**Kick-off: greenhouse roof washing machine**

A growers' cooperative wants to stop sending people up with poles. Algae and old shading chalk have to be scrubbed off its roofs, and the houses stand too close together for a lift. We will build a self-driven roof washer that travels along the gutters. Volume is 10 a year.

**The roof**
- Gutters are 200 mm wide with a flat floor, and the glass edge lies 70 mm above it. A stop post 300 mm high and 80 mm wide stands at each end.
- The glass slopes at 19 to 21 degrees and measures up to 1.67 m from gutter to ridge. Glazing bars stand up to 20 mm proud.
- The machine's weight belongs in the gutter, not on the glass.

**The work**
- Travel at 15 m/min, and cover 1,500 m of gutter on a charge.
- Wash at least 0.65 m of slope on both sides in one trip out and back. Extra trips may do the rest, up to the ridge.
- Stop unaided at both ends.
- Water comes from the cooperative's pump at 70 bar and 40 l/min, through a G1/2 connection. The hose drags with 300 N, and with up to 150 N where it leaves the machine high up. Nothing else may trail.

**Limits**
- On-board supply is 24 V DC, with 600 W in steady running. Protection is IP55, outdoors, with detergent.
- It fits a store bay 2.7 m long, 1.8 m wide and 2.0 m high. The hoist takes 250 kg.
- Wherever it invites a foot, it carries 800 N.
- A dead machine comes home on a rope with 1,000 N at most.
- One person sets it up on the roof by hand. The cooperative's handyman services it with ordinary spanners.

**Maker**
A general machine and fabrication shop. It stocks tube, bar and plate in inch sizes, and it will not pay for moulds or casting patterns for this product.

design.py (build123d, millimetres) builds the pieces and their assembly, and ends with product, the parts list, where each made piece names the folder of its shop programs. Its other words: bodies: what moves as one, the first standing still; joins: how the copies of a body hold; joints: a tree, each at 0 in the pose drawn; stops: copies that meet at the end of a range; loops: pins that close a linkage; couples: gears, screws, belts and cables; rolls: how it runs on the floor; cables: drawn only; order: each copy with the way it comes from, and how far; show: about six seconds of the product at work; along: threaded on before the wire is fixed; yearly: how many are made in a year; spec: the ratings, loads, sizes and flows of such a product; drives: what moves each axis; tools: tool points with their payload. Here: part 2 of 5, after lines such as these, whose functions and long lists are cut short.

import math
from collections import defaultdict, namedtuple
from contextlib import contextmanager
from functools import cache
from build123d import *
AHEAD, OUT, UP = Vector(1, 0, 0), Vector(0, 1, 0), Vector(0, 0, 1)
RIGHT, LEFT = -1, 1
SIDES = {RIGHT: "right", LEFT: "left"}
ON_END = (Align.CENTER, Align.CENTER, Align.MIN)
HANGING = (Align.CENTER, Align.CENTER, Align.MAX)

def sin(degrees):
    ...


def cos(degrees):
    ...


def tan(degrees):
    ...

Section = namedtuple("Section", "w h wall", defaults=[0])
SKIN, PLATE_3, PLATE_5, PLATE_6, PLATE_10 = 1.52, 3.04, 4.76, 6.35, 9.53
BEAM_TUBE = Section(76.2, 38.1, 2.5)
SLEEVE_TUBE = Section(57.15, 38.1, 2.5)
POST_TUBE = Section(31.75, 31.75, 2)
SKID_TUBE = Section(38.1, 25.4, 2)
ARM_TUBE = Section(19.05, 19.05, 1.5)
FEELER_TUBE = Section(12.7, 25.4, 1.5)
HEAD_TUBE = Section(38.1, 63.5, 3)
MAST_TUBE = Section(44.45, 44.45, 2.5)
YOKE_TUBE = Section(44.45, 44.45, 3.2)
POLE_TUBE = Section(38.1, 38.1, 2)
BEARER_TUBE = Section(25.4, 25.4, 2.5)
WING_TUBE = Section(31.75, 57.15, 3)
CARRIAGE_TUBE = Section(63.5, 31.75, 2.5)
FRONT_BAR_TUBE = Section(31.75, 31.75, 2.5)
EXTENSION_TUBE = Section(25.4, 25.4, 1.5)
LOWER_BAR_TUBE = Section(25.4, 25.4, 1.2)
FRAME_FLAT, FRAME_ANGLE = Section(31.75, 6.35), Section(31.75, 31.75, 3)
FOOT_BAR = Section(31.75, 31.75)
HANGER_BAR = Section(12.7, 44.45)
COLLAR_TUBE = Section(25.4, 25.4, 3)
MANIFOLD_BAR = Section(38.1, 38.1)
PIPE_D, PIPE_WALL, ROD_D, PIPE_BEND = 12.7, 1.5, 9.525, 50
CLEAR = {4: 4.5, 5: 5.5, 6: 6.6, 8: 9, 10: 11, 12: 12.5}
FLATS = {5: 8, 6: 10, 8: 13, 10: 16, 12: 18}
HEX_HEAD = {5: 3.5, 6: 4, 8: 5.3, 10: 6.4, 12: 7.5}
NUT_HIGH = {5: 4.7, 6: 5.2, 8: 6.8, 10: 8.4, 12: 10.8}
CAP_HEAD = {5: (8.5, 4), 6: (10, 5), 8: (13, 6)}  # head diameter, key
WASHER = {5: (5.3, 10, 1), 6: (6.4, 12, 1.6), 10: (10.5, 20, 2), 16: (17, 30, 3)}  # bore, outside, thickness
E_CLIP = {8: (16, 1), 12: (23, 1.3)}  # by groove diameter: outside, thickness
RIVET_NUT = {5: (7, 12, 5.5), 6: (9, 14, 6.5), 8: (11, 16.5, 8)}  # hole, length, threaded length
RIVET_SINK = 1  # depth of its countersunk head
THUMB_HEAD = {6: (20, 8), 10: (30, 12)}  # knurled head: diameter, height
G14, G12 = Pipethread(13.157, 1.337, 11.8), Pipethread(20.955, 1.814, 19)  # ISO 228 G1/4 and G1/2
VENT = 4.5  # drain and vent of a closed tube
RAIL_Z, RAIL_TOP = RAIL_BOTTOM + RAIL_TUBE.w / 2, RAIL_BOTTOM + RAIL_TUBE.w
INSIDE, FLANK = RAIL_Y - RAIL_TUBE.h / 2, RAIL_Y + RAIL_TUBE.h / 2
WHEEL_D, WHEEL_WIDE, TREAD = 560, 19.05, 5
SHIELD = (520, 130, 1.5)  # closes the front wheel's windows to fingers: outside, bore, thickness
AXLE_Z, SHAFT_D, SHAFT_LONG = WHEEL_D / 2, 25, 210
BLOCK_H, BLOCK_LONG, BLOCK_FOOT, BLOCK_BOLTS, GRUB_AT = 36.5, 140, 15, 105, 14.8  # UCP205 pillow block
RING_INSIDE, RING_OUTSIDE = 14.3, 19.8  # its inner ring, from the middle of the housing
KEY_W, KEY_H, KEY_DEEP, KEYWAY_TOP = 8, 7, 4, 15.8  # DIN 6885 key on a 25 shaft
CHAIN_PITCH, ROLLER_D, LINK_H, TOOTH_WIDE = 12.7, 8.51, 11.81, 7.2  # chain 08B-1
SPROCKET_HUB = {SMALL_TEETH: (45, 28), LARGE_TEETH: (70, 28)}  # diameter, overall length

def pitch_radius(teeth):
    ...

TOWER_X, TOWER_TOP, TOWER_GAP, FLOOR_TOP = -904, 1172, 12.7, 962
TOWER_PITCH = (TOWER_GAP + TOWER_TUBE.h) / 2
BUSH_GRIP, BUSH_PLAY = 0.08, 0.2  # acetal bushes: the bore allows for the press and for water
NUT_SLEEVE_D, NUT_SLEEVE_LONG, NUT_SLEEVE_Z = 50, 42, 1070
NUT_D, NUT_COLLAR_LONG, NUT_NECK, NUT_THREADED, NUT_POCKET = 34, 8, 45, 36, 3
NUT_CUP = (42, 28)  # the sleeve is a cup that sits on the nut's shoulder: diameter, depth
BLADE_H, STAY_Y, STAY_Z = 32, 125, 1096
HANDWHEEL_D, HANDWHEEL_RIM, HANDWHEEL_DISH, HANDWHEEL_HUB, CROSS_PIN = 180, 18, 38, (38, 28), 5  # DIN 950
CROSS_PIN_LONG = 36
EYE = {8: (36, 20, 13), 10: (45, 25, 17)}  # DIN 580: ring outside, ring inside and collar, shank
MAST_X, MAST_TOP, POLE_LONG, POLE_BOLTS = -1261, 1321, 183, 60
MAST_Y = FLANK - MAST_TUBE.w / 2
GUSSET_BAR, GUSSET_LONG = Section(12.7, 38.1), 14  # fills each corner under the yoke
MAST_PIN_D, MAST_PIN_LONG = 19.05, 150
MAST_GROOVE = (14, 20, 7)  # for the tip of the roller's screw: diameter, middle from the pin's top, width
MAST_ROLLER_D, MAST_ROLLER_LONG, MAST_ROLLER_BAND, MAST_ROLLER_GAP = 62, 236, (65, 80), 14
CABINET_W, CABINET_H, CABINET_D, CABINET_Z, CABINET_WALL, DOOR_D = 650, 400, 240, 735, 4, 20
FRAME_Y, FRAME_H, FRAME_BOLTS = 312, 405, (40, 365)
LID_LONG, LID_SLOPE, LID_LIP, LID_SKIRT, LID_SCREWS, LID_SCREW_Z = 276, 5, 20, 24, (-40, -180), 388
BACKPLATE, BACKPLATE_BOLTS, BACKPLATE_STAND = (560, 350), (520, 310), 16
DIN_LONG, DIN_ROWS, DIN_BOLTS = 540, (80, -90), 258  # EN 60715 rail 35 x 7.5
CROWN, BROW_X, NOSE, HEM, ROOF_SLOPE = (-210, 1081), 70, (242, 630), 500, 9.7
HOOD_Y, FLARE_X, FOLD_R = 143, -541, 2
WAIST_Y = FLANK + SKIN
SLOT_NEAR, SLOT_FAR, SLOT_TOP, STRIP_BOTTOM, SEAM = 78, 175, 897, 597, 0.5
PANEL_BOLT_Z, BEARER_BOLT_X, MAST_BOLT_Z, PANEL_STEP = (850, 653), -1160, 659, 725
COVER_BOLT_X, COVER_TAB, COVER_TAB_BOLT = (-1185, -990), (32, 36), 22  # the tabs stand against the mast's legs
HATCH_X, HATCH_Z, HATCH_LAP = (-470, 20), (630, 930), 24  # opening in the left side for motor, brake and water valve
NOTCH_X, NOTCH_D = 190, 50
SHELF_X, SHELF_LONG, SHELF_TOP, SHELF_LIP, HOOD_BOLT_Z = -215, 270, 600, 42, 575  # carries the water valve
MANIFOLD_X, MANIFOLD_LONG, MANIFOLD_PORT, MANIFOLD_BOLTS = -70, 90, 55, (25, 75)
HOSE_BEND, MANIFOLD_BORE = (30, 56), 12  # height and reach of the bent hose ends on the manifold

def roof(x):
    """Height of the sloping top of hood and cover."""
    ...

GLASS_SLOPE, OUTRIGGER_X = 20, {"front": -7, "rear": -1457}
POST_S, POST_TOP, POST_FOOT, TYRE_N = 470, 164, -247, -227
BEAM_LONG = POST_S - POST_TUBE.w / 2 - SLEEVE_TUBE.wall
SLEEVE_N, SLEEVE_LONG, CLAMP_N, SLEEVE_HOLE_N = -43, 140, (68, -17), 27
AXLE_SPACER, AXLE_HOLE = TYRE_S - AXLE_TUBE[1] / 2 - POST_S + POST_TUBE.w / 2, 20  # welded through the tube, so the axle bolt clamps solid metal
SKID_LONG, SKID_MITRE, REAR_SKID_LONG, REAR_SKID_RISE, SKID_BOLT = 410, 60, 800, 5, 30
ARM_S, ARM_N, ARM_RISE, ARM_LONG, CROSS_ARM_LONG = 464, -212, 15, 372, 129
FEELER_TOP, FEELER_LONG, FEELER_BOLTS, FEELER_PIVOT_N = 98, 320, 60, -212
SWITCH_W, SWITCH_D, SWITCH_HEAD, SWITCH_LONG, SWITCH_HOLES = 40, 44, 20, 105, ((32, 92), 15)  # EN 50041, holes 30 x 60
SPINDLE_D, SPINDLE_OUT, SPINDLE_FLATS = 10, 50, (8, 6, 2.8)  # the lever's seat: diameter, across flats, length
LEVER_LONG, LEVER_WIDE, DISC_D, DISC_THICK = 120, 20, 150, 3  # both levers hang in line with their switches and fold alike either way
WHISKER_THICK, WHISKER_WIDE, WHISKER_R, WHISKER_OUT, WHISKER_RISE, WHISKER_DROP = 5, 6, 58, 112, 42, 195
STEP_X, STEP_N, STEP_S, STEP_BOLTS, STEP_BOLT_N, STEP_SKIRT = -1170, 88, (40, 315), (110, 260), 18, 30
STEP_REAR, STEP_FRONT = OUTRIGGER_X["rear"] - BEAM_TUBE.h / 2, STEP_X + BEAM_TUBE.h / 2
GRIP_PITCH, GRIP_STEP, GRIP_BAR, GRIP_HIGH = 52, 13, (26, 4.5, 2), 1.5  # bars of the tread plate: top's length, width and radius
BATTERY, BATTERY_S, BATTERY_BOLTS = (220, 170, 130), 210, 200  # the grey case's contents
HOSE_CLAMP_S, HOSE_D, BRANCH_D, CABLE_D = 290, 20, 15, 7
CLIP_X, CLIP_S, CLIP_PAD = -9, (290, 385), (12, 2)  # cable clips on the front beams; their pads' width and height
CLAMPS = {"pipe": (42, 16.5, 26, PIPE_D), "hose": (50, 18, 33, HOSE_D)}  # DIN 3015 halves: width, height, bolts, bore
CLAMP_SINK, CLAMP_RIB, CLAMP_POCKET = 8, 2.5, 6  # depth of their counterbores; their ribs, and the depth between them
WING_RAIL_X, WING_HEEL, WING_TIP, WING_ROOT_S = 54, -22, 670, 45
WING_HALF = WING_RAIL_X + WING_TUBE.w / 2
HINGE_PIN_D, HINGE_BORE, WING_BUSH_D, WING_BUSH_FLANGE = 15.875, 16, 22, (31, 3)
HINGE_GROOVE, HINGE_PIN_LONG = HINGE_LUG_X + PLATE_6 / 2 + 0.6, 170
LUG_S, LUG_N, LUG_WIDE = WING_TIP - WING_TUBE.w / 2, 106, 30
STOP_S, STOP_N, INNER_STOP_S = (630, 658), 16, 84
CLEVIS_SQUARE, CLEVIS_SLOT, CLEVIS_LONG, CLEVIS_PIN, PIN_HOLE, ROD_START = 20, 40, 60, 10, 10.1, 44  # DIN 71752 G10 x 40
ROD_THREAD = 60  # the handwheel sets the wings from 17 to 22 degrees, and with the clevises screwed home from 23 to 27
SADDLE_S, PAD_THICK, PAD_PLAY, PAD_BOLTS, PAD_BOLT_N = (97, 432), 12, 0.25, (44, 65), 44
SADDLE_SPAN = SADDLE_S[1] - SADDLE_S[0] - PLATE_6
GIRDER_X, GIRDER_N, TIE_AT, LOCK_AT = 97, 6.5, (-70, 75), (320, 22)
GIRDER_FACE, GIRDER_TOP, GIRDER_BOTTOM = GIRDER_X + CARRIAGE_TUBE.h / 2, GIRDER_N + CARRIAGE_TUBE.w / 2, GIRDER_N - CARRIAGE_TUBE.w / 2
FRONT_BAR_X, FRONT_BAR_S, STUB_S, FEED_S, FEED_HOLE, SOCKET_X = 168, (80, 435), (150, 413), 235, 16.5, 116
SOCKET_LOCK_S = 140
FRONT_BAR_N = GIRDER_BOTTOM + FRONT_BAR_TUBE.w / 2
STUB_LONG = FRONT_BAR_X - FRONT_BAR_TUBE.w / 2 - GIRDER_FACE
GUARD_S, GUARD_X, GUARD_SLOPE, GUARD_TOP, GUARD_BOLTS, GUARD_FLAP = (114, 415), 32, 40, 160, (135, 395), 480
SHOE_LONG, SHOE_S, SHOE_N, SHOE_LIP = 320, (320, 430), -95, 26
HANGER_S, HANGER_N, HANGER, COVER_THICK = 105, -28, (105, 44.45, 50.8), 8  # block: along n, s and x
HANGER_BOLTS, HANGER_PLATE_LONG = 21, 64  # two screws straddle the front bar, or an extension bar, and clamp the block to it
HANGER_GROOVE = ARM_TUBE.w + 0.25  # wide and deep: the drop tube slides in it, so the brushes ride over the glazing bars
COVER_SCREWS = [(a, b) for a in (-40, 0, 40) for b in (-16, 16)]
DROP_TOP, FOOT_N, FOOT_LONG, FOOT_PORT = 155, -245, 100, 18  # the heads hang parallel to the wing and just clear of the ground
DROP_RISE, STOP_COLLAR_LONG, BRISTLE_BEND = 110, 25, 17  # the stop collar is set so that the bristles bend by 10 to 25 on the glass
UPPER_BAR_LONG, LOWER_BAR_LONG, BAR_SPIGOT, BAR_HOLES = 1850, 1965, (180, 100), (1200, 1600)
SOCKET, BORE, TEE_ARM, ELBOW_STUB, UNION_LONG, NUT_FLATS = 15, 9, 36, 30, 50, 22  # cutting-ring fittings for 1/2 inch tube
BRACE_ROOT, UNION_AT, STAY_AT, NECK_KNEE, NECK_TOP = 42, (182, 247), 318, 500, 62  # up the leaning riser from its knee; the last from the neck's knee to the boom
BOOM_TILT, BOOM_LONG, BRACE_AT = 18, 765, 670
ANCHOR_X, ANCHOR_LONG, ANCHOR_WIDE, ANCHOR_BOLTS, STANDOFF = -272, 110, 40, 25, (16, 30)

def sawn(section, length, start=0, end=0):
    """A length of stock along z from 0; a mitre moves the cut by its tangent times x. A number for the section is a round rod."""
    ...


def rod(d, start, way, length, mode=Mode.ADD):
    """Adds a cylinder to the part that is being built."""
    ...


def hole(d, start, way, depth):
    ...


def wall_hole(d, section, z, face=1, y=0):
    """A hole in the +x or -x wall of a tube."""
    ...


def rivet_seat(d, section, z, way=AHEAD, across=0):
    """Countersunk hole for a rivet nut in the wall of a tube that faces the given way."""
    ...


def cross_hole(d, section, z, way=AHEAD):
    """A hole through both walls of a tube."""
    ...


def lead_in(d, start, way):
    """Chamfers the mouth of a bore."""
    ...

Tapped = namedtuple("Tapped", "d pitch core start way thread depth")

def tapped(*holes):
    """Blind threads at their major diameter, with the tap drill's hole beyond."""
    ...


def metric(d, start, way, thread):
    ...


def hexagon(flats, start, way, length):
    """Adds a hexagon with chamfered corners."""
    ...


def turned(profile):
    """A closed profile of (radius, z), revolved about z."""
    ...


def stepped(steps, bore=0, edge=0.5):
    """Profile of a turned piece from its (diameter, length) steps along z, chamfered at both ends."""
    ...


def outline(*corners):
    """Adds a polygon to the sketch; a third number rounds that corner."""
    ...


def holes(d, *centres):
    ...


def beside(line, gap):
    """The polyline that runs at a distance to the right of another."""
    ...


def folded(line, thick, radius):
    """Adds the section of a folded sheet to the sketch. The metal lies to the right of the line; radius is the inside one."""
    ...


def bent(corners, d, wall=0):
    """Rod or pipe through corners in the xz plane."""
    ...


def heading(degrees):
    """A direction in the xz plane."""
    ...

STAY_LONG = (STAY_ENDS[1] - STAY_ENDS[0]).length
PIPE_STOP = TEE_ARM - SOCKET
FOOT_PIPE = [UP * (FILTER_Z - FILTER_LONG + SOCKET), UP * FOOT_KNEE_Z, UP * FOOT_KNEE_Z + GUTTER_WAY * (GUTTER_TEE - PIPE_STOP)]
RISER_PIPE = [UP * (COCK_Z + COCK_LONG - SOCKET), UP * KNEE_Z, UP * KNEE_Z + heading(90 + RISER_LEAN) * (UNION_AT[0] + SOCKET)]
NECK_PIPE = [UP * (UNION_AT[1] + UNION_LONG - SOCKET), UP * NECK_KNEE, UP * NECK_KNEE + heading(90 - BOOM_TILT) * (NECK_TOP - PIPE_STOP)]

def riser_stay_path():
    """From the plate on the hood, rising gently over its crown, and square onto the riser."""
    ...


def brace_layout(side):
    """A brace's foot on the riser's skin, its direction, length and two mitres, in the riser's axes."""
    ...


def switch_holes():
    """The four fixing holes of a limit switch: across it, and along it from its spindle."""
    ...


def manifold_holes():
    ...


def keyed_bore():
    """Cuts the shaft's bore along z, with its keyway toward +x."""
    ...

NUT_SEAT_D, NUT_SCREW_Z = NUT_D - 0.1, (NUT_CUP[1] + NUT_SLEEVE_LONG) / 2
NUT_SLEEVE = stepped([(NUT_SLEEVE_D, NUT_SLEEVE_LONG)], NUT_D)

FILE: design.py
def make_nut_sleeve():
    with BuildPart() as sleeve:
        add(turned(NUT_SLEEVE))
        hole(NUT_CUP[0], (0, 0, 0), UP, NUT_CUP[1])
        lead_in(NUT_CUP[0], (0, 0, 0), UP)
        lead_in(NUT_D, (0, 0, NUT_SLEEVE_LONG), -UP)
        hole(6, (-NUT_SLEEVE_D, 0, NUT_SCREW_Z), AHEAD, 2 * NUT_SLEEVE_D)
    return sleeve.part


NUT_COLLAR = stepped([(NUT_SLEEVE_D, NUT_COLLAR_LONG)], NUT_SEAT_D - BUSH_GRIP)


def make_nut_collar():
    with BuildPart() as collar:
        add(turned(NUT_COLLAR))
        lead_in(NUT_SEAT_D - BUSH_GRIP, (0, 0, NUT_COLLAR_LONG), -UP)
    return collar.part


def make_lift_blade():
    root, end, half = NUT_SLEEVE_D / 2 - STAY_Y, BLADE_H / 2 - 1, BLADE_H / 2
    with BuildPart() as blade:
        with BuildSketch(Plane.XZ):
            outline((root, -half), (end, -half, 14), (end, half - 1, 14), (root, half - 1))
            holes(PIN_HOLE, (0, 0))
        extrude(amount=PLATE_10 / 2, both=True)
    return blade.part


STAY_ROD_LONG = STAY_LONG - 2 * ROD_START


def make_stay_rod():
    with BuildPart() as stay:
        add(sawn(ROD_D, STAY_ROD_LONG))
        for z in (0, STAY_ROD_LONG - ROD_THREAD):  # rolled M10 ends; their peeling to 9 before the roll is left out
            rod(10, (0, 0, z), UP, ROD_THREAD)
    return stay.part


# ======== Mast, cabinet frame and cabinet ========

TAB_BOLT_Z = roof(MAST_X + MAST_TUBE.h / 2) + COVER_TAB_BOLT


def make_mast_leg():
    with BuildPart() as leg:
        add(sawn(MAST_TUBE, MAST_TOP - MAST_TUBE.w / 2 - RAIL_TOP, end=45))
        rivet_seat(6, MAST_TUBE, MAST_BOLT_Z - RAIL_TOP)
        for k in SIDES:
            rivet_seat(6, MAST_TUBE, TAB_BOLT_Z - RAIL_TOP, OUT * k)
    return leg.part


def make_mast_gusset():
    with BuildPart() as gusset:
        add(sawn(GUSSET_BAR, GUSSET_LONG, start=45, end=-45))
    return gusset.part


def make_mast_yoke():
    with BuildPart() as yoke:
        add(sawn(YOKE_TUBE, 2 * MAST_Y, start=-45, end=45))
        for k in (-1, 1):
            rivet_seat(8, YOKE_TUBE, MAST_Y + k * POLE_BOLTS)
    return yoke.part


def make_pole_plate():
    with BuildPart() as plate:
        with BuildSketch():
            RectangleRounded(MAST_TUBE.h, 2 * FLANK - 4, 3)
            holes(CLEAR[8], (0, -POLE_BOLTS), (0, POLE_BOLTS), (0, 0))
        extrude(amount=PLATE_10)
    return plate.part


def make_pole():
    with BuildPart() as pole:
        add(sawn(POLE_TUBE, POLE_LONG))
    return pole.part


def make_pole_cap():
    with BuildPart() as cap:
        with BuildSketch():
            RectangleRounded(POLE_TUBE.w, POLE_TUBE.h, POLE_TUBE.wall + 1)
            holes(MAST_PIN_D + 0.25, (0, 0))
        extrude(amount=PLATE_5)
    return cap.part


MAST_PIN = stepped([(MAST_PIN_D, MAST_PIN_LONG)], edge=1)
MAST_ROLLER = stepped([MAST_ROLLER_BAND, (MAST_ROLLER_D, MAST_ROLLER_LONG - MAST_ROLLER_BAND[1])], edge=2)
MAST_ROLLER_BORE = (19.5, MAST_PIN_LONG - PLATE_5 - MAST_ROLLER_GAP)
MAST_SCREW_Z, MAST_SCREW_SEAT = MAST_ROLLER_BORE[1] - MAST_GROOVE[1], MAST_GROOVE[0] / 2 + 0.5 + 16
MAST_COUNTERBORE = (11, Vector(-MAST_ROLLER_D / 2, 0, MAST_SCREW_Z), AHEAD, MAST_ROLLER_D / 2 - MAST_SCREW_SEAT)


def make_mast_pin():
    d, down, wide = MAST_GROOVE
    with BuildPart() as pin:
        add(turned(MAST_PIN))
        z = MAST_PIN_LONG - down - wide / 2
        add(turned([(d / 2, z), (d, z), (d, z + wide), (d / 2, z + wide)]), mode=Mode.SUBTRACT)
    return pin.part


def make_mast_roller():
    with BuildPart() as roller:
        add(turned(MAST_ROLLER))
        hole(MAST_ROLLER_BORE[0], (0, 0, 0), UP, MAST_ROLLER_BORE[1])
        hole(6, (0, 0, MAST_SCREW_Z), -AHEAD, MAST_ROLLER_D)
        hole(*MAST_COUNTERBORE)
    return roller.part


def make_frame_rail():
    with BuildPart() as rail:
        add(sawn(FRAME_FLAT, 2 * FRAME_Y - FRAME_FLAT.w))
    return rail.part


def make_frame_upright():
    """An angle with its corner on the z axis."""
    w, h, wall = FRAME_ANGLE
    with BuildPart() as upright:
        with BuildSketch():
            outline((0, 0), (w, 0), (w, wall), (wall, wall), (wall, h), (0, h))
        extrude(amount=FRAME_H)
        for z in FRAME_BOLTS:
            hole(CLEAR[8], (w / 2, 0, z), OUT, wall)
    return upright.part


LEDGE_Y = FLANK + 6


def make_frame_ledge():
    with BuildPart() as ledge:
        add(sawn(FRAME_FLAT, FRAME_Y + FRAME_ANGLE.w / 2 - FRAME_ANGLE.wall - LEDGE_Y))
    return ledge.part


def make_cabinet_lid():
    """Rain roof that rises toward the door; its origin is the cabinet's."""
    half, front = CABINET_W / 2 + SKIN, CABINET_H + 5
    slope = Plane((0, 0, front), x_dir=-heading(-LID_SLOPE), z_dir=heading(90 - LID_SLOPE))
    rear, step = -LID_LONG * cos(LID_SLOPE), -CABINET_D - 2
    with BuildPart() as lid:
        with BuildSketch(Plane(slope.origin, x_dir=OUT, z_dir=-slope.x_dir).offset(-1)):
            folded([(-half, -80), (-half, 0), (half, 0), (half, -80)], SKIN, FOLD_R)
        extrude(amount=1 - LID_LONG + 5)
        with BuildSketch(Plane.XZ):
            outline((-3, front - LID_SKIRT), (10, front - LID_SKIRT), (10, front + 60), (rear, front + 60), (rear, front + 4), (step, front + 2), (step, front - LID_SKIRT))
        extrude(amount=CABINET_W, both=True, mode=Mode.INTERSECT)
        with BuildSketch(Plane(slope.origin, x_dir=slope.x_dir, z_dir=OUT)):
            folded([(LID_LONG - 10, 0), (LID_LONG + 1, 0), (LID_LONG + 1, -LID_LIP)], SKIN, FOLD_R)
        extrude(amount=half - 6, both=True)
        for x in LID_SCREWS:
            hole(CLEAR[5], (x, -CABINET_W, LID_SCREW_Z), OUT, 2 * CABINET_W)
    return lid.part


def backplate_holes():
    return [(i * BACKPLATE_BOLTS[0] / 2, j * BACKPLATE_BOLTS[1] / 2) for i in (-1, 1) for j in (-1, 1)]


def make_backplate():
    with BuildPart() as plate:
        with BuildSketch():
            RectangleRounded(*BACKPLATE, 8)
            holes(CLEAR[6], *backplate_holes())
            holes(CLEAR[5], *[(k * DIN_BOLTS, row) for row in DIN_ROWS for k in (-1, 1)])
        extrude(amount=PLATE_3)
    return plate.part


# ======== Hood and panels ========

def hood_line():
    """The hood's top, nose and chin seen from the side."""
    start = TOWER_X + HEAD_TUBE.h / 2 + 1
    return [(start, roof(start)), CROWN, (BROW_X, CROWN[1]), NOSE, (NOSE[0], HEM)]


def hood_plan():
    """The hood's left side seen from above."""
    return [(TOWER_X + SEAM, WAIST_Y), (FLARE_X, WAIST_Y), (FLARE_X + HOOD_Y - WAIST_Y, HOOD_Y), (NOSE[0] + 10, HOOD_Y)]


def make_hood_top():
    with BuildPart() as top:
        with BuildSketch(Plane.XZ):
            folded(hood_line(), SKIN, FOLD_R)
        extrude(amount=HOOD_Y, both=True)
        with BuildSketch():
            outline(*hood_plan(), *[(x, -y) for x, y in hood_plan()[::-1]])
        extrude(amount=2 * CROWN[1], mode=Mode.INTERSECT)
    return top.part


def hood_side():
    under, rear = beside(hood_line(), SKIN), TOWER_X + SEAM
    with BuildPart() as side:
        with BuildSketch():
            folded(hood_plan(), SKIN, FOLD_R)
        extrude(amount=2 * CROWN[1])
        with BuildSketch(Plane.XZ):
            outline((rear, roof(rear) - SKIN / cos(ROOF_SLOPE)), *[(*p, FOLD_R) for p in under[1:-1]], under[-1],
                    (TOWER_X + SLOT_FAR, HEM, 5), (TOWER_X + SLOT_FAR, SLOT_TOP, 14), (TOWER_X + SLOT_NEAR, SLOT_TOP, 8), (TOWER_X + SLOT_NEAR, STRIP_BOTTOM, 5), (rear, STRIP_BOTTOM))
            holes(NOTCH_D, (NOTCH_X, HEM + 4))
            holes(CLEAR[6], (SHELF_X, HOOD_BOLT_Z), *[(TOWER_X + TOWER_PITCH, z) for z in PANEL_BOLT_Z])
        extrude(amount=2 * HOOD_Y, both=True, mode=Mode.INTERSECT)
    return side.part


def make_right_hood_side():
    with BuildPart() as side:
        add(mirror(hood_side(), Plane.XZ, mode=Mode.PRIVATE))
    return side.part


HATCH_MIDDLE, HATCH = Vector(sum(HATCH_X) / 2, HOOD_Y, sum(HATCH_Z) / 2), (HATCH_X[1] - HATCH_X[0], HATCH_Z[1] - HATCH_Z[0])
HATCH_BOLTS = [(i * (HATCH[0] + HATCH_LAP) / 2, j * (HATCH[1] + HATCH_LAP) / 2) for i in (-1, 0, 1) for j in (-1, 1)]


def make_left_hood_side():
    with BuildPart() as side:
        add(hood_side())
        with BuildSketch(Plane(HATCH_MIDDLE, x_dir=AHEAD, z_dir=-OUT)):
            RectangleRounded(*HATCH, 20)
            with Locations(*HATCH_BOLTS):
                Circle(CLEAR[6] / 2)
        extrude(amount=SKIN, mode=Mode.SUBTRACT)
    return side.part


def make_hatch():
    with BuildPart() as hatch:
        with BuildSketch():
            RectangleRounded(HATCH[0] + 2 * HATCH_LAP, HATCH[1] + 2 * HATCH_LAP, 10)
            holes(CLEAR[6], *HATCH_BOLTS)
        extrude(amount=SKIN)
    return hatch.part


BEARER_X = (MAST_X + MAST_TUBE.h / 2, TOWER_X - HEAD_TUBE.h / 2)


def bearer_z(x):
    return roof(x) - (SKIN + BEARER_TUBE.h / 2) / cos(ROOF_SLOPE)


def make_rear_panel():
    front, rear, tail = TOWER_X - SEAM, BEARER_X[0], MAST_X - 18
    drop = SKIN / cos(ROOF_SLOPE)
    with BuildPart() as panel:
        with BuildSketch(Plane.XZ):
            outline((front, roof(front) - drop), (rear, roof(rear) - drop), (rear, PANEL_STEP, 5), (tail, PANEL_STEP, 5), (tail, HEM + 40, 5), (TOWER_X - SLOT_FAR, HEM + 40, 5),
                    (TOWER_X - SLOT_FAR, SLOT_TOP, 8), (TOWER_X - SLOT_NEAR, SLOT_TOP, 14), (TOWER_X - SLOT_NEAR, STRIP_BOTTOM, 5), (front, STRIP_BOTTOM))
            holes(CLEAR[6], (BEARER_BOLT_X, bearer_z(BEARER_BOLT_X)), (MAST_X, MAST_BOLT_Z), *[(TOWER_X - TOWER_PITCH, z) for z in PANEL_BOLT_Z])
        extrude(amount=SKIN / 2, both=True)
    return panel.part


def along_roof(x):
    """Distance along a cover bearer to the place x."""
    return (x - BEARER_X[0]) / cos(ROOF_SLOPE)


def make_cover_bearer():
    with BuildPart() as bearer:
        add(sawn(BEARER_TUBE, along_roof(BEARER_X[1]), start=ROOF_SLOPE, end=ROOF_SLOPE))
        for x in COVER_BOLT_X:
            rivet_seat(6, BEARER_TUBE, along_roof(x))
        for k in SIDES:
            rivet_seat(6, BEARER_TUBE, along_roof(BEARER_BOLT_X), OUT * k)
    return bearer.part


BEARER_Y = FLANK - BEARER_TUBE.h / 2


def make_rear_cover():
    start, end = 8, along_roof(BEARER_X[1]) + 1
    corner, plumb = AHEAD * (BEARER_TUBE.w / 2 * tan(ROOF_SLOPE)), heading(90 - ROOF_SLOPE)
    top, bolt = corner + plumb * COVER_TAB[1], corner + plumb * (COVER_TAB_BOLT + SKIN / cos(ROOF_SLOPE))
    with BuildPart() as cover:
        with BuildSketch():
            outline((start, -WAIST_Y, 2), (end, -WAIST_Y, 2), (end, WAIST_Y, 2), (start, WAIST_Y, 2))
            holes(CLEAR[6], *[(along_roof(x), k * BEARER_Y) for x in COVER_BOLT_X for k in SIDES])
        extrude(amount=SKIN)
        for k in SIDES:
            with BuildSketch(Plane.XZ.offset(-k * MAST_Y)):
                folded([(start + 5, 0), (corner.X, 0), (top.X, top.Z)], SKIN, FOLD_R)
            extrude(amount=COVER_TAB[0] / 2, both=True)
            hole(CLEAR[6], bolt + OUT * (k * MAST_Y), heading(-ROOF_SLOPE), SKIN)
    return cover.part


# ======== Outriggers, steps and feelers ========

def make_front_beam():
    with BuildPart() as beam:
        add(sawn(BEAM_TUBE, BEAM_LONG, start=GLASS_SLOPE))
        wall_hole(VENT, BEAM_TUBE, 30, face=-1)
    return beam.part


def step_bearer(length):
    with BuildPart() as beam:
        add(sawn(BEAM_TUBE, length, start=GLASS_SLOPE))
        for s in STEP_BOLTS:
            for k in SIDES:
                rivet_seat(6, BEAM_TUBE, s, OUT * k, STEP_BOLT_N)
    return beam.part


def make_rear_beam():
    return step_bearer(BEAM_LONG)


def make_step_beam():
    return step_bearer(STEP_S[1] - 20)


def make_post_sleeve():
    with BuildPart() as sleeve:
        add(sawn(SLEEVE_TUBE, SLEEVE_LONG))
        for n in CLAMP_N:
            wall_hole(CLEAR[10], SLEEVE_TUBE, n - SLEEVE_N)
        hole(CLEAR[8], (-10, -SLEEVE_TUBE.h, SLEEVE_HOLE_N - SLEEVE_N), OUT, 2 * SLEEVE_TUBE.h)
    return sleeve.part


def make_front_post():
    with BuildPart() as post:
        add(sawn(POST_TUBE, POST_TOP - POST_FOOT))
        cross_hole(AXLE_HOLE, POST_TUBE, TYRE_N - POST_FOOT)
    return post.part


REAR_POST_FOOT = TYRE_N + POST_TUBE.w / 2 / cos(REAR_SKID_RISE)


def make_rear_post():
    with BuildPart() as post:
        add(sawn(POST_TUBE, POST_TOP - REAR_POST_FOOT, start=REAR_SKID_RISE))
    return post.part


def make_front_skid():
    with BuildPart() as skid:
        add(sawn(SKID_TUBE, SKID_LONG, start=-SKID_MITRE, end=SKID_MITRE))
    return skid.part


def make_rear_skid():
    with BuildPart() as skid:
        add(sawn(POST_TUBE, REAR_SKID_LONG))
        cross_hole(AXLE_HOLE, POST_TUBE, REAR_SKID_LONG / 2, OUT)
        cross_hole(CLEAR[6], POST_TUBE, SKID_BOLT)
    return skid.part


AXLE_BUSH = stepped([(AXLE_HOLE - 0.1, AXLE_SPACER)], CLEAR[12])


def make_axle_spacer():
    with BuildPart() as spacer:
        add(turned(AXLE_BUSH))
    return spacer.part


def make_clamp_plate():
    with BuildPart() as plate:
        with BuildSketch():
            RectangleRounded(CLAMPS["hose"][0] + 4, 30, 3)
            holes(6, *[(k * CLAMPS["hose"][2] / 2, 0) for k in (-1, 1)])
        extrude(amount=PLATE_10)
    return plate.part


def grip_pattern(width, height, *clear):
    """Places of the tread's bars, three to a group, each group turned by a right angle."""
    columns, rows = int(width // GRIP_PITCH), int(height // GRIP_PITCH)
    groups = [(Vector((i - (columns - 1) / 2) * GRIP_PITCH, (j - (rows - 1) / 2) * GRIP_PITCH), 45 + 90 * ((i + j) % 2)) for i in range(columns) for j in range(rows)]
    return [Pos(middle) * Rot(0, 0, turn) * Pos(0, k * GRIP_STEP) for middle, turn in groups if all((middle - Vector(*c)).length > 36 for c in clear) for k in (-1, 0, 1)]


def emboss(places):
    """Raises the bars on a sheet whose top is z = 0."""
    with BuildPart(mode=Mode.PRIVATE) as bar:
        with BuildSketch():
            RectangleRounded(GRIP_BAR[0] + 2 * GRIP_HIGH, GRIP_BAR[1] + 2 * GRIP_HIGH, GRIP_BAR[2] + GRIP_HIGH)
        extrude(amount=GRIP_HIGH, taper=45)
    add([at * bar.part for at in places])
    add([Pos(0, 0, -PLATE_3) * at * bar.part for at in places], mode=Mode.SUBTRACT)


STEP_MIDDLE = ((STEP_REAR + STEP_FRONT) / 2, sum(STEP_S) / 2)
STEP_HALF, STEP_DEEP = (STEP_FRONT - STEP_REAR) / 2 + PLATE_3, (STEP_S[1] - STEP_S[0]) / 2
BATTERY_HOLES = [(BATTERY_S - STEP_MIDDLE[1], k * BATTERY_BOLTS / 2) for k in (-1, 1)]
TREAD_BARS = grip_pattern(2 * STEP_DEEP - 40, 2 * STEP_HALF - 20, *BATTERY_HOLES)
CHEEK_BARS = [Pos(STEP_S[0] + 84, STEP_N + 22) * at for at in grip_pattern(2 * GRIP_PITCH, GRIP_PITCH)]


def make_tread_plate(bars=TREAD_BARS):
    """Its x points outward and its top is z = 0."""
    with BuildPart() as plate:
        with BuildSketch(Plane.YZ.offset(-STEP_DEEP)):
            folded([(-STEP_HALF, -STEP_N), (-STEP_HALF, 0), (STEP_HALF, 0), (STEP_HALF, -STEP_N)], PLATE_3, 4)
        extrude(amount=2 * STEP_DEEP - 10)
        with BuildSketch(Plane.XZ):
            folded([(STEP_DEEP - 20, 0), (STEP_DEEP, 0), (STEP_DEEP, -STEP_SKIRT)], PLATE_3, 4)
        extrude(amount=STEP_HALF - 10, both=True)
        for x, y in BATTERY_HOLES:
            hole(CLEAR[6], (x, y, 0), -UP, PLATE_3)
        for s in STEP_BOLTS:
            hole(CLEAR[6], (s - STEP_MIDDLE[1], -STEP_HALF, STEP_BOLT_N - STEP_N), OUT, 2 * STEP_HALF)
        if bars:
            emboss(bars)
    return plate.part


def make_left_cheek(bars=CHEEK_BARS):
    """Upright behind the tread plate, level on top. Its x points outward and its y up."""
    inner = STEP_S[0] + 32
    with BuildPart() as cheek:
        with BuildSketch():
            outline((STEP_S[0], 0), (STEP_S[1], 0), (STEP_S[1], STEP_N), (inner, STEP_N + (STEP_S[1] - inner) * tan(GLASS_SLOPE)), (STEP_S[0], STEP_N))
            holes(CLEAR[6], *[(s, STEP_BOLT_N) for s in STEP_BOLTS])
        extrude(amount=-PLATE_3)
        if bars:
            emboss(bars)
    return cheek.part


def make_right_cheek(bars=CHEEK_BARS):
    with BuildPart() as cheek:
        add(mirror(make_left_cheek(bars), Plane.YZ, mode=Mode.PRIVATE))
    return cheek.part


def make_feeler_arm():
    with BuildPart() as arm:
        add(sawn(ARM_TUBE, ARM_LONG, start=ARM_RISE))
    return arm.part


def make_feeler_cross_arm():
    with BuildPart() as arm:
        add(sawn(ARM_TUBE, CROSS_ARM_LONG))
        wall_hole(VENT, ARM_TUBE, CROSS_ARM_LONG / 2, face=-1)
    return arm.part


FEELER_X = POST_TUBE.h / 2 + (ARM_LONG - ARM_TUBE.w / 2) * cos(ARM_RISE)
FEELER_N = ARM_N + (ARM_LONG - ARM_TUBE.w / 2) * sin(ARM_RISE)
FEELER_BOLT_N = [FEELER_N + k * FEELER_BOLTS / 2 for k in (-1, 1)]


def make_feeler_tab():
    with BuildPart() as tab:
        with BuildSketch(Plane.XZ):
            RectangleRounded(32, FEELER_BOLTS + 24, 6)
            holes(CLEAR[6], *[(0, n - FEELER_N) for n in FEELER_BOLT_N])
        extrude(amount=PLATE_6 / 2, both=True)
    return tab.part


def make_feeler_post():
    with BuildPart() as post:
        add(sawn(FEELER_TUBE, FEELER_LONG))
        for n in FEELER_BOLT_N:
            cross_hole(CLEAR[6], FEELER_TUBE, n - FEELER_TOP + FEELER_LONG)
    return post.part


def make_switch_plate():
    top = FEELER_BOLT_N[1] - FEELER_PIVOT_N + 12
    with BuildPart() as plate:
        with BuildSketch(Plane.XZ):
            outline((-23, SWITCH_HEAD, 3), (23, SWITCH_HEAD, 3), (23, SWITCH_LONG, 3), (12, top, 3), (-12, top, 3), (-23, SWITCH_LONG, 3))
            holes(5, *switch_holes())
            holes(6, *[(0, n - FEELER_PIVOT_N) for n in FEELER_BOLT_N])
        extrude(amount=PLATE_6 / 2, both=True)
    return plate.part


def spindle_seat():
    """The two-flat hole that keys a lever to a switch's spindle."""
    with BuildSketch(mode=Mode.PRIVATE) as seat:
        Circle(SPINDLE_FLATS[0] / 2 + 0.1)
        Rectangle(2 * SPINDLE_FLATS[0], SPINDLE_FLATS[1] + 0.2, mode=Mode.INTERSECT)
    return seat.sketch


def make_feeler_lever():
    with BuildPart() as lever:
        with BuildSketch():
            with Locations((LEVER_LONG / 2, 0)):
                SlotCenterToCenter(LEVER_LONG, LEVER_WIDE)
            add(spindle_seat(), mode=Mode.SUBTRACT)
            holes(6, (LEVER_LONG, 0))
        extrude(amount=PLATE_3)
    return lever.part


def make_feeler_disc():
    with BuildPart() as disc:
        with BuildSketch():
            Circle(DISC_D / 2)
            holes(8.3, (0, 0))
        extrude(amount=DISC_THICK)
    return disc.part


def make_whisker():
    """Feels for the stop post at an end of the gutter; x points away from the machine and y down."""
    with BuildPart() as whisker:
        with BuildSketch():
            folded([(0, WHISKER_WIDE / 2), (WHISKER_OUT - 8, -WHISKER_RISE), (WHISKER_OUT, WHISKER_DROP)], WHISKER_WIDE, WHISKER_R)
            Circle(10)
            add(spindle_seat(), mode=Mode.SUBTRACT)
        extrude(amount=WHISKER_THICK)
    return whisker.part


# ======== Wings, carriages and brush hangers ========

def make_wing_rail():
    with BuildPart() as rail:
        add(sawn(WING_TUBE, WING_TIP - WING_HEEL))
        cross_hole(WING_BUSH_D, WING_TUBE, -WING_HEEL)
        rivet_seat(6, WING_TUBE, INNER_STOP_S - WING_HEEL)
        for s in STOP_S:
            for k in (-1, 1):
                rivet_seat(6, WING_TUBE, s - WING_HEEL, across=k * STOP_N)
    return rail.part


def make_wing_rung():
    with BuildPart() as rung:
        add(sawn(WING_TUBE, 2 * WING_RAIL_X - WING_TUBE.w))
        wall_hole(VENT, WING_TUBE, WING_RAIL_X - WING_TUBE.w / 2, face=-1)
    return rung.part


def make_wing_end():
    with BuildPart() as plate:
        with BuildSketch(Plane.XZ):
            RectangleRounded(2 * WING_HALF, WING_TUBE.h, WING_TUBE.wall + 1)
        extrude(amount=PLATE_5 / 2, both=True)
    return plate.part


def make_wing_lug():
    half, foot = LUG_WIDE / 2, WING_TUBE.h / 2 - LUG_N
    with BuildPart() as lug:
        with BuildSketch(Plane.XZ):
            outline((-half, foot), (half, foot), (half, half, half - 1), (-half, half, half - 1))
            holes(PIN_HOLE, (0, 0))
        extrude(amount=PLATE_10 / 2, both=True)
    return lug.part


WING_BUSH = stepped([WING_BUSH_FLANGE, (WING_BUSH_D + BUSH_GRIP, WING_TUBE.w)], HINGE_BORE + BUSH_PLAY)
HINGE_PIN = stepped([(HINGE_PIN_D, HINGE_PIN_LONG)], edge=1)

CLIP_GROOVE = (12, HINGE_PIN_LONG / 2 - HINGE_GROOVE, E_CLIP[12][1] + 0.05)  # DIN 6799: diameter, inner flank from the pin's end, width


def make_wing_bush():
    with BuildPart() as bush:
        add(turned(WING_BUSH))
    return bush.part


def make_hinge_pin():
    d, flank, wide = CLIP_GROOVE
    with BuildPart() as pin:
        add(turned(HINGE_PIN))
        for z in (flank - wide, HINGE_PIN_LONG - flank):
            add(turned([(d / 2, z), (d, z), (d, z + wide), (d / 2, z + wide)]), mode=Mode.SUBTRACT)
    return pin.part


def make_saddle():
    gap, top = WING_HALF + 2, WING_TUBE.h / 2 + 2.5
    with BuildPart() as saddle:
        with BuildSketch(Plane.XZ):
            outline((-88, GIRDER_BOTTOM, 3), (-gap, GIRDER_BOTTOM), (-gap, top), (gap, top), (gap, GIRDER_BOTTOM), (GIRDER_FACE, GIRDER_BOTTOM), (GIRDER_FACE, GIRDER_TOP, 5), (15, 95, 5), (-88, 95, 5))
            holes(6, *[(k * x, PAD_BOLT_N) for x in PAD_BOLTS for k in (-1, 1)])
        extrude(amount=PLATE_6 / 2, both=True)
    return saddle.part


def make_guide_pad():  # hugs a wing rail from outside
    side, half = WING_HALF + PAD_PLAY, WING_TUBE.h / 2 + PAD_PLAY
    with BuildPart() as pad:
        with BuildSketch(Plane.XZ):
            outline((36, half), (side, half), (side, -half), (48, -half), (48, -half - 10, 2), (side + 9, -half - 10, 5), (side + 9, PAD_BOLT_N + 10, 3), (36, PAD_BOLT_N + 10, 3))
            holes(CLEAR[6], *[(x, PAD_BOLT_N) for x in PAD_BOLTS])
        extrude(amount=PAD_THICK / 2, both=True)
    return pad.part


GIRDER_START = SADDLE_S[0] + PLATE_6 / 2


def make_girder():
    with BuildPart() as girder:
        add(sawn(CARRIAGE_TUBE, SADDLE_SPAN))
        for s in GUARD_BOLTS:
            rivet_seat(6, CARRIAGE_TUBE, s - GIRDER_START)
        hole(CLEAR[10], (LOCK_AT[1] - GIRDER_N, -CARRIAGE_TUBE.h, LOCK_AT[0] - GIRDER_START), OUT, 2 * CARRIAGE_TUBE.h)
    return girder.part


def make_carriage_tie():
    with BuildPart() as tie:
        add(sawn(ARM_TUBE, SADDLE_SPAN))
        wall_hole(VENT, ARM_TUBE, 20, face=-1)
    return tie.part


def make_bar_stub():
    with BuildPart() as stub:
        add(sawn(FRONT_BAR_TUBE, STUB_LONG))
        wall_hole(CLEAR[8], FRONT_BAR_TUBE, STUB_LONG / 2)
    return stub.part


def make_front_bar():
    with BuildPart() as bar:
        add(sawn(FRONT_BAR_TUBE, FRONT_BAR_S[1] - FRONT_BAR_S[0]))
        cross_hole(FEED_HOLE, FRONT_BAR_TUBE, FEED_S - FRONT_BAR_S[0], OUT)
    return bar.part


def make_bar_socket():  # takes an extension bar
    with BuildPart() as socket:
        add(sawn(FRONT_BAR_TUBE, SADDLE_SPAN))
        wall_hole(CLEAR[10], FRONT_BAR_TUBE, SOCKET_LOCK_S - GIRDER_START, face=-1)
    return socket.part


def make_eye_plate():
    with BuildPart() as plate:
        with BuildSketch():
            outline((2 - STUB_LONG / 2, -13, 2), (45, -13, 2), (45, 13, 2), (2 - STUB_LONG / 2, 13, 2))
            holes(8, (0, 0))
        extrude(amount=PLATE_10)
    return plate.part


def make_left_guard():
    """Splash guard in the left wing's axes."""
    knee = GIRDER_X - 14
    crease = GIRDER_TOP + (knee - GUARD_X) * tan(GUARD_SLOPE)
    inner, outer = GUARD_S
    past = SADDLE_S[1] + 8
    with BuildPart() as guard:
        with BuildSketch(Plane.XZ.offset(-inner)):
            folded([(GIRDER_FACE, GIRDER_TOP), (knee, GIRDER_TOP), (GUARD_X, crease), (GUARD_X, GUARD_TOP)], SKIN, FOLD_R)
        extrude(amount=inner - outer)
        with BuildSketch(Plane.YZ.offset(GUARD_X)):
            outline((outer, crease + 14), (past, crease + 14), (past, 48, 2), (GUARD_FLAP - 14, 45, 2), (GUARD_FLAP, 125, 2), (past - 10, GUARD_TOP), (outer, GUARD_TOP))
        extrude(amount=SKIN)
        for s in GUARD_BOLTS:
            hole(CLEAR[6], (GIRDER_X, s, GIRDER_TOP), UP, SKIN)
    return guard.part


def make_right_guard():
    with BuildPart() as guard:
        add(mirror(make_left_guard(), Plane.XZ, mode=Mode.PRIVATE))
    return guard.part


def make_shoe():
    """Channel under the carriage on which the parked machine leans."""
    half = (SHOE_S[1] - SHOE_S[0]) / 2
    with BuildPart() as shoe:
        with BuildSketch(Plane.YZ):
            folded([(-half, -SHOE_LIP), (-half, 0), (half, 0), (half, -SHOE_LIP)], PLATE_3, 4)
        extrude(amount=-SHOE_LONG)
    return shoe.part


def make_shoe_hanger():
    top, bottom = GIRDER_BOTTOM - 8, SHOE_N - SHOE_LIP
    with BuildPart() as hanger:
        with BuildSketch(Plane.XZ):
            outline((SHOE_S[0], bottom, 3), (SHOE_S[1], bottom, 3), (SHOE_S[1] - 8, top, 3), (SHOE_S[0] - 10, top, 3))
        extrude(amount=PLATE_6 / 2, both=True)
    return hanger.part


HANGER_FLOOR = HANGER[2] - HANGER_GROOVE
HANGER_FIXING = [FRONT_BAR_N - HANGER_N + k * HANGER_BOLTS for k in (-1, 1)]
HANGER_COUNTERBORE = (14, 9)
HANGER_THREADS = [metric(5, (a, b, HANGER[2]), -UP, 12) for a, b in COVER_SCREWS]


def make_hanger_plate():  # lies behind the bar
    with BuildPart() as plate:
        add(sawn(HANGER_BAR, HANGER_PLATE_LONG))
        for k in (-1, 1):
            cross_hole(8, HANGER_BAR, HANGER_PLATE_LONG / 2 + k * HANGER_BOLTS)
    return plate.part


def make_hanger_block():
    with BuildPart() as block:
        Box(*HANGER, align=ON_END)
        with Locations((0, 0, HANGER[2])):
            Box(HANGER[0], HANGER_GROOVE, HANGER_GROOVE, align=HANGING, mode=Mode.SUBTRACT)
        with Locations(*[(x, 0, HANGER_FLOOR) for x in HANGER_FIXING]):
            CounterBoreHole(CLEAR[8] / 2, HANGER_COUNTERBORE[0] / 2, HANGER_COUNTERBORE[1])
        tapped(*HANGER_THREADS)
    return block.part


def make_hanger_cover():
    with BuildPart() as cover:
        with BuildSketch():
            RectangleRounded(HANGER[0], HANGER[1] + 4, 3)
            holes(CLEAR[5], *COVER_SCREWS)
        extrude(amount=COVER_THICK)
    return cover.part


DROP_FOOT, HANGER_TOP = FOOT_N + FOOT_BAR.w / 2, HANGER_N + HANGER[0] / 2
DROP_PIN_N = (HANGER_TOP - HANGER[0] - DROP_RISE - CROSS_PIN / 2, HANGER_TOP + STOP_COLLAR_LONG + CROSS_PIN / 2)  # stop pins


def make_drop_tube():
    with BuildPart() as tube:
        add(sawn(ARM_TUBE, DROP_TOP - DROP_FOOT))
        for n in DROP_PIN_N:
            cross_hole(CROSS_PIN, ARM_TUBE, n - DROP_FOOT)
    return tube.part


def make_stop_collar():
    with BuildPart() as collar:
        add(sawn(COLLAR_TUBE, STOP_COLLAR_LONG))
        wall_hole(CLEAR[6], COLLAR_TUBE, STOP_COLLAR_LONG / 2)
    return collar.part


# Two separate ways, each from a hose at one end to a brush at one side
FOOT_PORTS = [port for k in (-1, 1) for port in (Tapped(*G14, Vector(0, 0, (1 + k) * FOOT_LONG / 2), -k * UP, 12, FOOT_LONG / 2 - FOOT_PORT + 7),
                                                 Tapped(*G14, Vector(-k * FOOT_BAR.w / 2, 0, FOOT_LONG / 2 + k * FOOT_PORT), k * AHEAD, 10, FOOT_BAR.w / 2))]


def make_brush_foot():
    with BuildPart() as foot:
        add(sawn(FOOT_BAR, FOOT_LONG))
        tapped(*FOOT_PORTS)
    return foot.part


def make_upper_bar():
    with BuildPart() as bar:
        add(sawn(EXTENSION_TUBE, UPPER_BAR_LONG))
    return bar.part


SPIGOT_TUBE = Section(22.225, 22.225, 1.5)


def make_bar_spigot():
    with BuildPart() as spigot:
        add(sawn(SPIGOT_TUBE, BAR_SPIGOT[0]))
    return spigot.part


def make_lower_bar():
    with BuildPart() as bar:
        add(sawn(LOWER_BAR_TUBE, LOWER_BAR_LONG))
        for z in BAR_HOLES:
            cross_hole(CLEAR[10], LOWER_BAR_TUBE, z, OUT)
    return bar.part


# ======== Water ========

MANIFOLD_PORTS = [Tapped(*G12, Vector(0, 0, 0), UP, 14, 18),
                  *[Tapped(*G14, way * (MANIFOLD_BAR.h / 2) + UP * MANIFOLD_PORT, -way, 11, MANIFOLD_BAR.h / 2 - 4) for way in (OUT, -OUT, AHEAD)]]
MANIFOLD_WAY = (MANIFOLD_BORE, Vector(0, 0, 0), UP, MANIFOLD_PORT + 8)


def make_manifold():
    with BuildPart() as block:
        add(sawn(MANIFOLD_BAR, MANIFOLD_LONG))
        hole(*MANIFOLD_WAY)
        tapped(*MANIFOLD_PORTS)
        for z, y in manifold_holes():
            hole(CLEAR[5], (-MANIFOLD_BAR.w, -y, z), AHEAD, 2 * MANIFOLD_BAR.w)
    return block.part


def straight_pipe(length):
    with BuildPart() as pipe:
        add(sawn(PIPE_D, length))
        hole(PIPE_D - 2 * PIPE_WALL, (0, 0, 0), UP, length)
    return pipe.part


def make_foot_pipe():
    return bent(FOOT_PIPE, PIPE_D, PIPE_WALL)


def make_riser_pipe():
    return bent(RISER_PIPE, PIPE_D, PIPE_WALL)


def make_riser_link():
    return straight_pipe(UNION_AT[1] - UNION_AT[0] - UNION_LONG + 2 * SOCKET)


def make_neck_pipe():
    return bent(NECK_PIPE, PIPE_D, PIPE_WALL)


def make_boom_pipe():
    return straight_pipe(BOOM_LONG - 2 * PIPE_STOP)


def make_right_brace():
    return sawn(ROD_D, *brace_layout(RIGHT)[2:])


def make_left_brace():
    return sawn(ROD_D, *brace_layout(LEFT)[2:])


def make_riser_stay():
    return bent(riser_stay_path(), ROD_D)


def make_anchor_plate():
    with BuildPart() as plate:
        with BuildSketch():
            RectangleRounded(ANCHOR_LONG, ANCHOR_WIDE, 6)
            holes(CLEAR[8], (-ANCHOR_BOLTS, 0), (ANCHOR_BOLTS, 0))
        extrude(amount=PLATE_5)
    return plate.part


ANCHOR_POST = stepped([STANDOFF])
ANCHOR_THREAD = metric(8, (0, 0, STANDOFF[1]), -UP, 16)


def make_anchor_post():
    with BuildPart() as post:
        add(turned(ANCHOR_POST))
        tapped(ANCHOR_THREAD)
    return post.part


# ======== Bought: fasteners ========

def shank(d, length):
    add(turned([(0, 0), (d / 2, 0), (d / 2, 0.6 - length), (d / 2 - 0.6, -length), (0, -length)]))


def hex_bolt(d, length):
    with BuildPart() as bolt:
        hexagon(FLATS[d], (0, 0, 0), UP, HEX_HEAD[d])
        shank(d, length)
    return bolt.part


def key_socket(flats, top, deep):
    with BuildSketch(Plane.XY.offset(top), mode=Mode.PRIVATE) as socket:
        RegularPolygon(flats / 2, 6, major_radius=False)
    extrude(socket.sketch, amount=-deep, mode=Mode.SUBTRACT)


def cap_screw(d, length):
    with BuildPart() as screw:
        Cylinder(CAP_HEAD[d][0] / 2, d, align=ON_END)
        shank(d, length)
        key_socket(CAP_HEAD[d][1], d, d * 0.55)
    return screw.part


def set_screw(d, length):
    with BuildPart() as screw:
        shank(d, length)
        key_socket(d / 2, 0, 3)
    return screw.part


def hex_nut(d, collar=0):
    with BuildPart() as nut:
        hexagon(FLATS[d], (0, 0, 0), UP, NUT_HIGH[d])
        if collar:  # holds the nylon ring
            rod(FLATS[d] * 0.9, (0, 0, NUT_HIGH[d]), UP, collar)
        hole(d, (0, 0, 0), UP, 2 * d)
    return nut.part


def thin_nut(d, flats, high):
    with BuildPart() as nut:
        hexagon(flats, (0, 0, 0), UP, high)
        hole(d, (0, 0, 0), UP, high)
    return nut.part


def washer(d):
    bore, outside, thick = WASHER[d]
    with BuildPart() as ring:
        Cylinder(outside / 2, thick, align=ON_END)
        hole(bore, (0, 0, 0), UP, thick)
    return ring.part


def thumb_screw(d, length):
    head, high = THUMB_HEAD[d]
    with BuildPart() as screw:
        with BuildSketch():
            Circle(head / 2)
            with PolarLocations(head / 2 + 0.3, head):
                Circle(1, mode=Mode.SUBTRACT)
        extrude(amount=high)
        shank(d, length)
    return screw.part


def rivet_nut(d):
    """As it goes in; the fold that its neck makes behind the wall is left out"""
    bore, length, threaded = RIVET_NUT[d]
    neck = d / 2 + 0.4
    return turned([(neck, 0), (bore / 2 + RIVET_SINK, 0), (bore / 2, -RIVET_SINK), (bore / 2, 0.4 - length), (bore / 2 - 0.4, -length), (d / 2, -length), (d / 2, threaded - length), (neck, threaded - length)])


def e_clip(groove):
    outside, thick = E_CLIP[groove]
    with BuildPart() as clip:
        with BuildSketch():
            Circle(outside / 2)
            Circle(groove / 2, mode=Mode.SUBTRACT)
            with Locations((outside / 2, 0)):
                Rectangle(outside, groove * 0.82, mode=Mode.SUBTRACT)
        extrude(amount=thick)
    return clip.part


def eye_bolt(d):
    outside, inside, length = EYE[d]
    with BuildPart() as eye:
        shank(d, length)
        add(turned([(0, 0), (inside / 2, 0), (inside / 2, d * 0.35), (d * 0.2, d * 0.8), (0, d * 0.8)]))
        with Locations(Location((0, 0, outside / 2 + 0.5), (90, 0, 0))):
            Torus((outside + inside) / 4, (outside - inside) / 4)
    return eye.part


def parallel_key(length):
    with BuildPart() as key:
        with BuildSketch():
            SlotOverall(length, KEY_W)
        extrude(amount=KEY_H)
    return key.part


def make_cross_pin():  # at its fitted size and without its slot
    with BuildPart() as pin:
        add(turned(stepped([(CROSS_PIN, CROSS_PIN_LONG)], 3, 0.4)))
    return pin.part


def make_clevis():
    half = CLEVIS_SQUARE / 2
    with BuildPart() as clevis:
        with BuildSketch(Plane.XZ):
            outline((-half, -12, 6), (half, -12, 6), (half, CLEVIS_SLOT + 6), (-half, CLEVIS_SLOT + 6))
            holes(CLEVIS_PIN, (0, 0))
        extrude(amount=half, both=True)
        rod(18, (0, 0, CLEVIS_SLOT), UP, CLEVIS_LONG - CLEVIS_SLOT)
        Box(CLEVIS_SQUARE, 10.2, 2 * CLEVIS_SLOT, mode=Mode.SUBTRACT)
        hole(10, (0, 0, CLEVIS_SLOT), UP, CLEVIS_LONG)
    return clevis.part


def make_clevis_pin():
    with BuildPart() as pin:
        add(turned([(0, 2), (7, 2), (7, 0), (CLEVIS_PIN / 2 - 0.02, 0), (CLEVIS_PIN / 2 - 0.02, -20.1), (4, -20.1), (4, -21.15), (4.9, -21.15), (4.9, -22.5), (4.4, -23), (0, -23)]))
    return pin.part


def make_disc_screw():
    with BuildPart() as screw:
        Cylinder(6.5, 5.5, align=ON_END)
        Cylinder(4, DISC_THICK + 0.4, align=HANGING)
        shank(6, DISC_THICK + 0.4 + 9.5)
        key_socket(4, 5.5, 3.3)
    return screw.part


def make_skid_spacer():
    with BuildPart() as sleeve:
        Cylinder(5, POST_TUBE.w - 2 * POST_TUBE.wall)
        Cylinder(3.2, POST_TUBE.w, mode=Mode.SUBTRACT)
    return sleeve.part


def make_tube_plug():
    inside = POST_TUBE.w - 2 * POST_TUBE.wall
    with BuildPart() as plug:
        with BuildSketch():
            RectangleRounded(POST_TUBE.w, POST_TUBE.h, 3)
        extrude(amount=3)
        with BuildSketch():
            RectangleRounded(inside, inside, 1)
            RectangleRounded(inside - 4, inside - 4, 1, mode=Mode.SUBTRACT)
        extrude(amount=-11)
    return plug.part


def make_cable_tie():
    """Round a feeler arm and the cable on top of it."""
    half, top = ARM_TUBE.w / 2, ARM_TUBE.w / 2 + CABLE_D + 0.3
    loop = [(-half, -half), (-half, half), (half + 0.5, half), (top, 3), (top, -3), (half + 0.5, -half)]
    with BuildPart() as tie:
        with BuildSketch(mode=Mode.PRIVATE) as inside:
            outline(*loop)
        with BuildSketch():
            add(inside.sketch)
            offset(amount=1)
            with Locations((top + 2.5, 0)):
                Rectangle(4, 6)
            add(inside.sketch, mode=Mode.SUBTRACT)
        extrude(amount=2.4, both=True)
    return tie.part


CLIP_HIGH = CLIP_PAD[1] + CABLE_D / 2 + 0.5


def make_cable_clip():
    with BuildPart() as clip:
        Box(CLIP_PAD[0], CLIP_PAD[0], CLIP_PAD[1], align=ON_END)
        rod(CABLE_D + 3.5, (0, -2.5, CLIP_HIGH), OUT, 5)
        hole(CABLE_D + 0.4, (0, -2.5, CLIP_HIGH), OUT, 5)
    return clip.part


def clamp_half(kind):
    wide, high, bolts, bore = CLAMPS[kind]
    with BuildPart() as half:
        with BuildSketch():
            RectangleRounded(wide, 30, 4)
        extrude(amount=high - 0.3 * (kind == "pipe"))
        with BuildSketch():  # pockets between crossed ribs
            RectangleRounded(wide - 2 * CLAMP_RIB, 30 - 2 * CLAMP_RIB, 1.5)
            for k in (-1, 1):
                Rectangle(2 * wide, CLAMP_RIB, rotation=k * 50, mode=Mode.SUBTRACT)
                with Locations((k * (bolts + wide) / 2, 0)):
                    SlotCenterToCenter(wide, 11 + 2 * CLAMP_RIB, mode=Mode.SUBTRACT)
        extrude(amount=CLAMP_POCKET, mode=Mode.SUBTRACT)
        hole(bore, (0, -15, high), OUT, 30)
        for k in (-1, 1):
            hole(CLEAR[6], (k * bolts / 2, 0, 0), UP, high)
            hole(11, (k * bolts / 2, 0, 0), UP, CLAMP_SINK)
    return half.part


# ======== Bought: running gear ========

def make_pillow_block():
    with BuildPart() as housing:
        with BuildSketch():
            RectangleRounded(BLOCK_LONG, 38, 11)
            with Locations((-BLOCK_BOLTS / 2, 0), (BLOCK_BOLTS / 2, 0)):
                SlotOverall(18, 13, mode=Mode.SUBTRACT)
        extrude(amount=BLOCK_FOOT)
        with BuildSketch(Plane.XZ):
            with Locations((0, BLOCK_H)):
                Circle(34.5)
            outline((-38, 7), (38, 7), (34.5, BLOCK_H), (-34.5, BLOCK_H))
        extrude(amount=11.5, both=True)
        for k in (-1, 1):  # the seals lie deep
            hole(48, (0, k * 11.5, BLOCK_H), -k * OUT, 3)
        hole(33.8, (0, -20, BLOCK_H), OUT, 40)
        hole(38.1, (0, -4.05, BLOCK_H), OUT, 8.1)
    return housing.part


def make_bearing_ring():
    with BuildPart() as ring:
        rod(33.7, (0, 0, -RING_INSIDE), UP, RING_INSIDE + RING_OUTSIDE)
        Cylinder(19, 8)
        Cylinder(SHAFT_D / 2, 60, mode=Mode.SUBTRACT)
        hole(6, (0, 0, GRUB_AT), -AHEAD, 20)
    return ring.part


def make_wheel_tread():
    with BuildPart() as band:
        with BuildSketch(Plane.XZ):
            inner, half = WHEEL_D / 2 - TREAD, WHEEL_WIDE / 2
            outline((inner, -half), (WHEEL_D / 2, -half, 2), (WHEEL_D / 2, half, 2), (inner, half))
        revolve(axis=Axis.Z)
    return band.part


def make_window_shield():
    outside, bore, thick = SHIELD
    with BuildPart() as shield:
        Cylinder(outside / 2, thick, align=ON_END)
        hole(bore, (0, 0, 0), UP, thick)
    return shield.part


def sprocket(teeth):
    hub, length = SPROCKET_HUB[teeth]
    pitch, seat = pitch_radius(teeth), ROLLER_D / 2 + 0.1
    with BuildPart() as wheel:
        with BuildSketch(mode=Mode.PRIVATE) as gap:
            with Locations((pitch, 0)):
                Circle(seat)
            outline((pitch - 1.6, -seat + 0.32), (pitch + 4, -seat - 2), (pitch + 4, seat + 2), (pitch - 1.6, seat - 0.32))
        with BuildSketch():
            Circle(pitch + 2.6)
            with PolarLocations(0, teeth):
                add(gap.sketch, mode=Mode.SUBTRACT)
        extrude(amount=TOOTH_WIDE / 2, both=True)
        rod(hub, (0, 0, 0), UP, length - TOOTH_WIDE / 2)
        keyed_bore()
        hole(6, (0, 0, length / 2), AHEAD, hub)
    return wheel.part
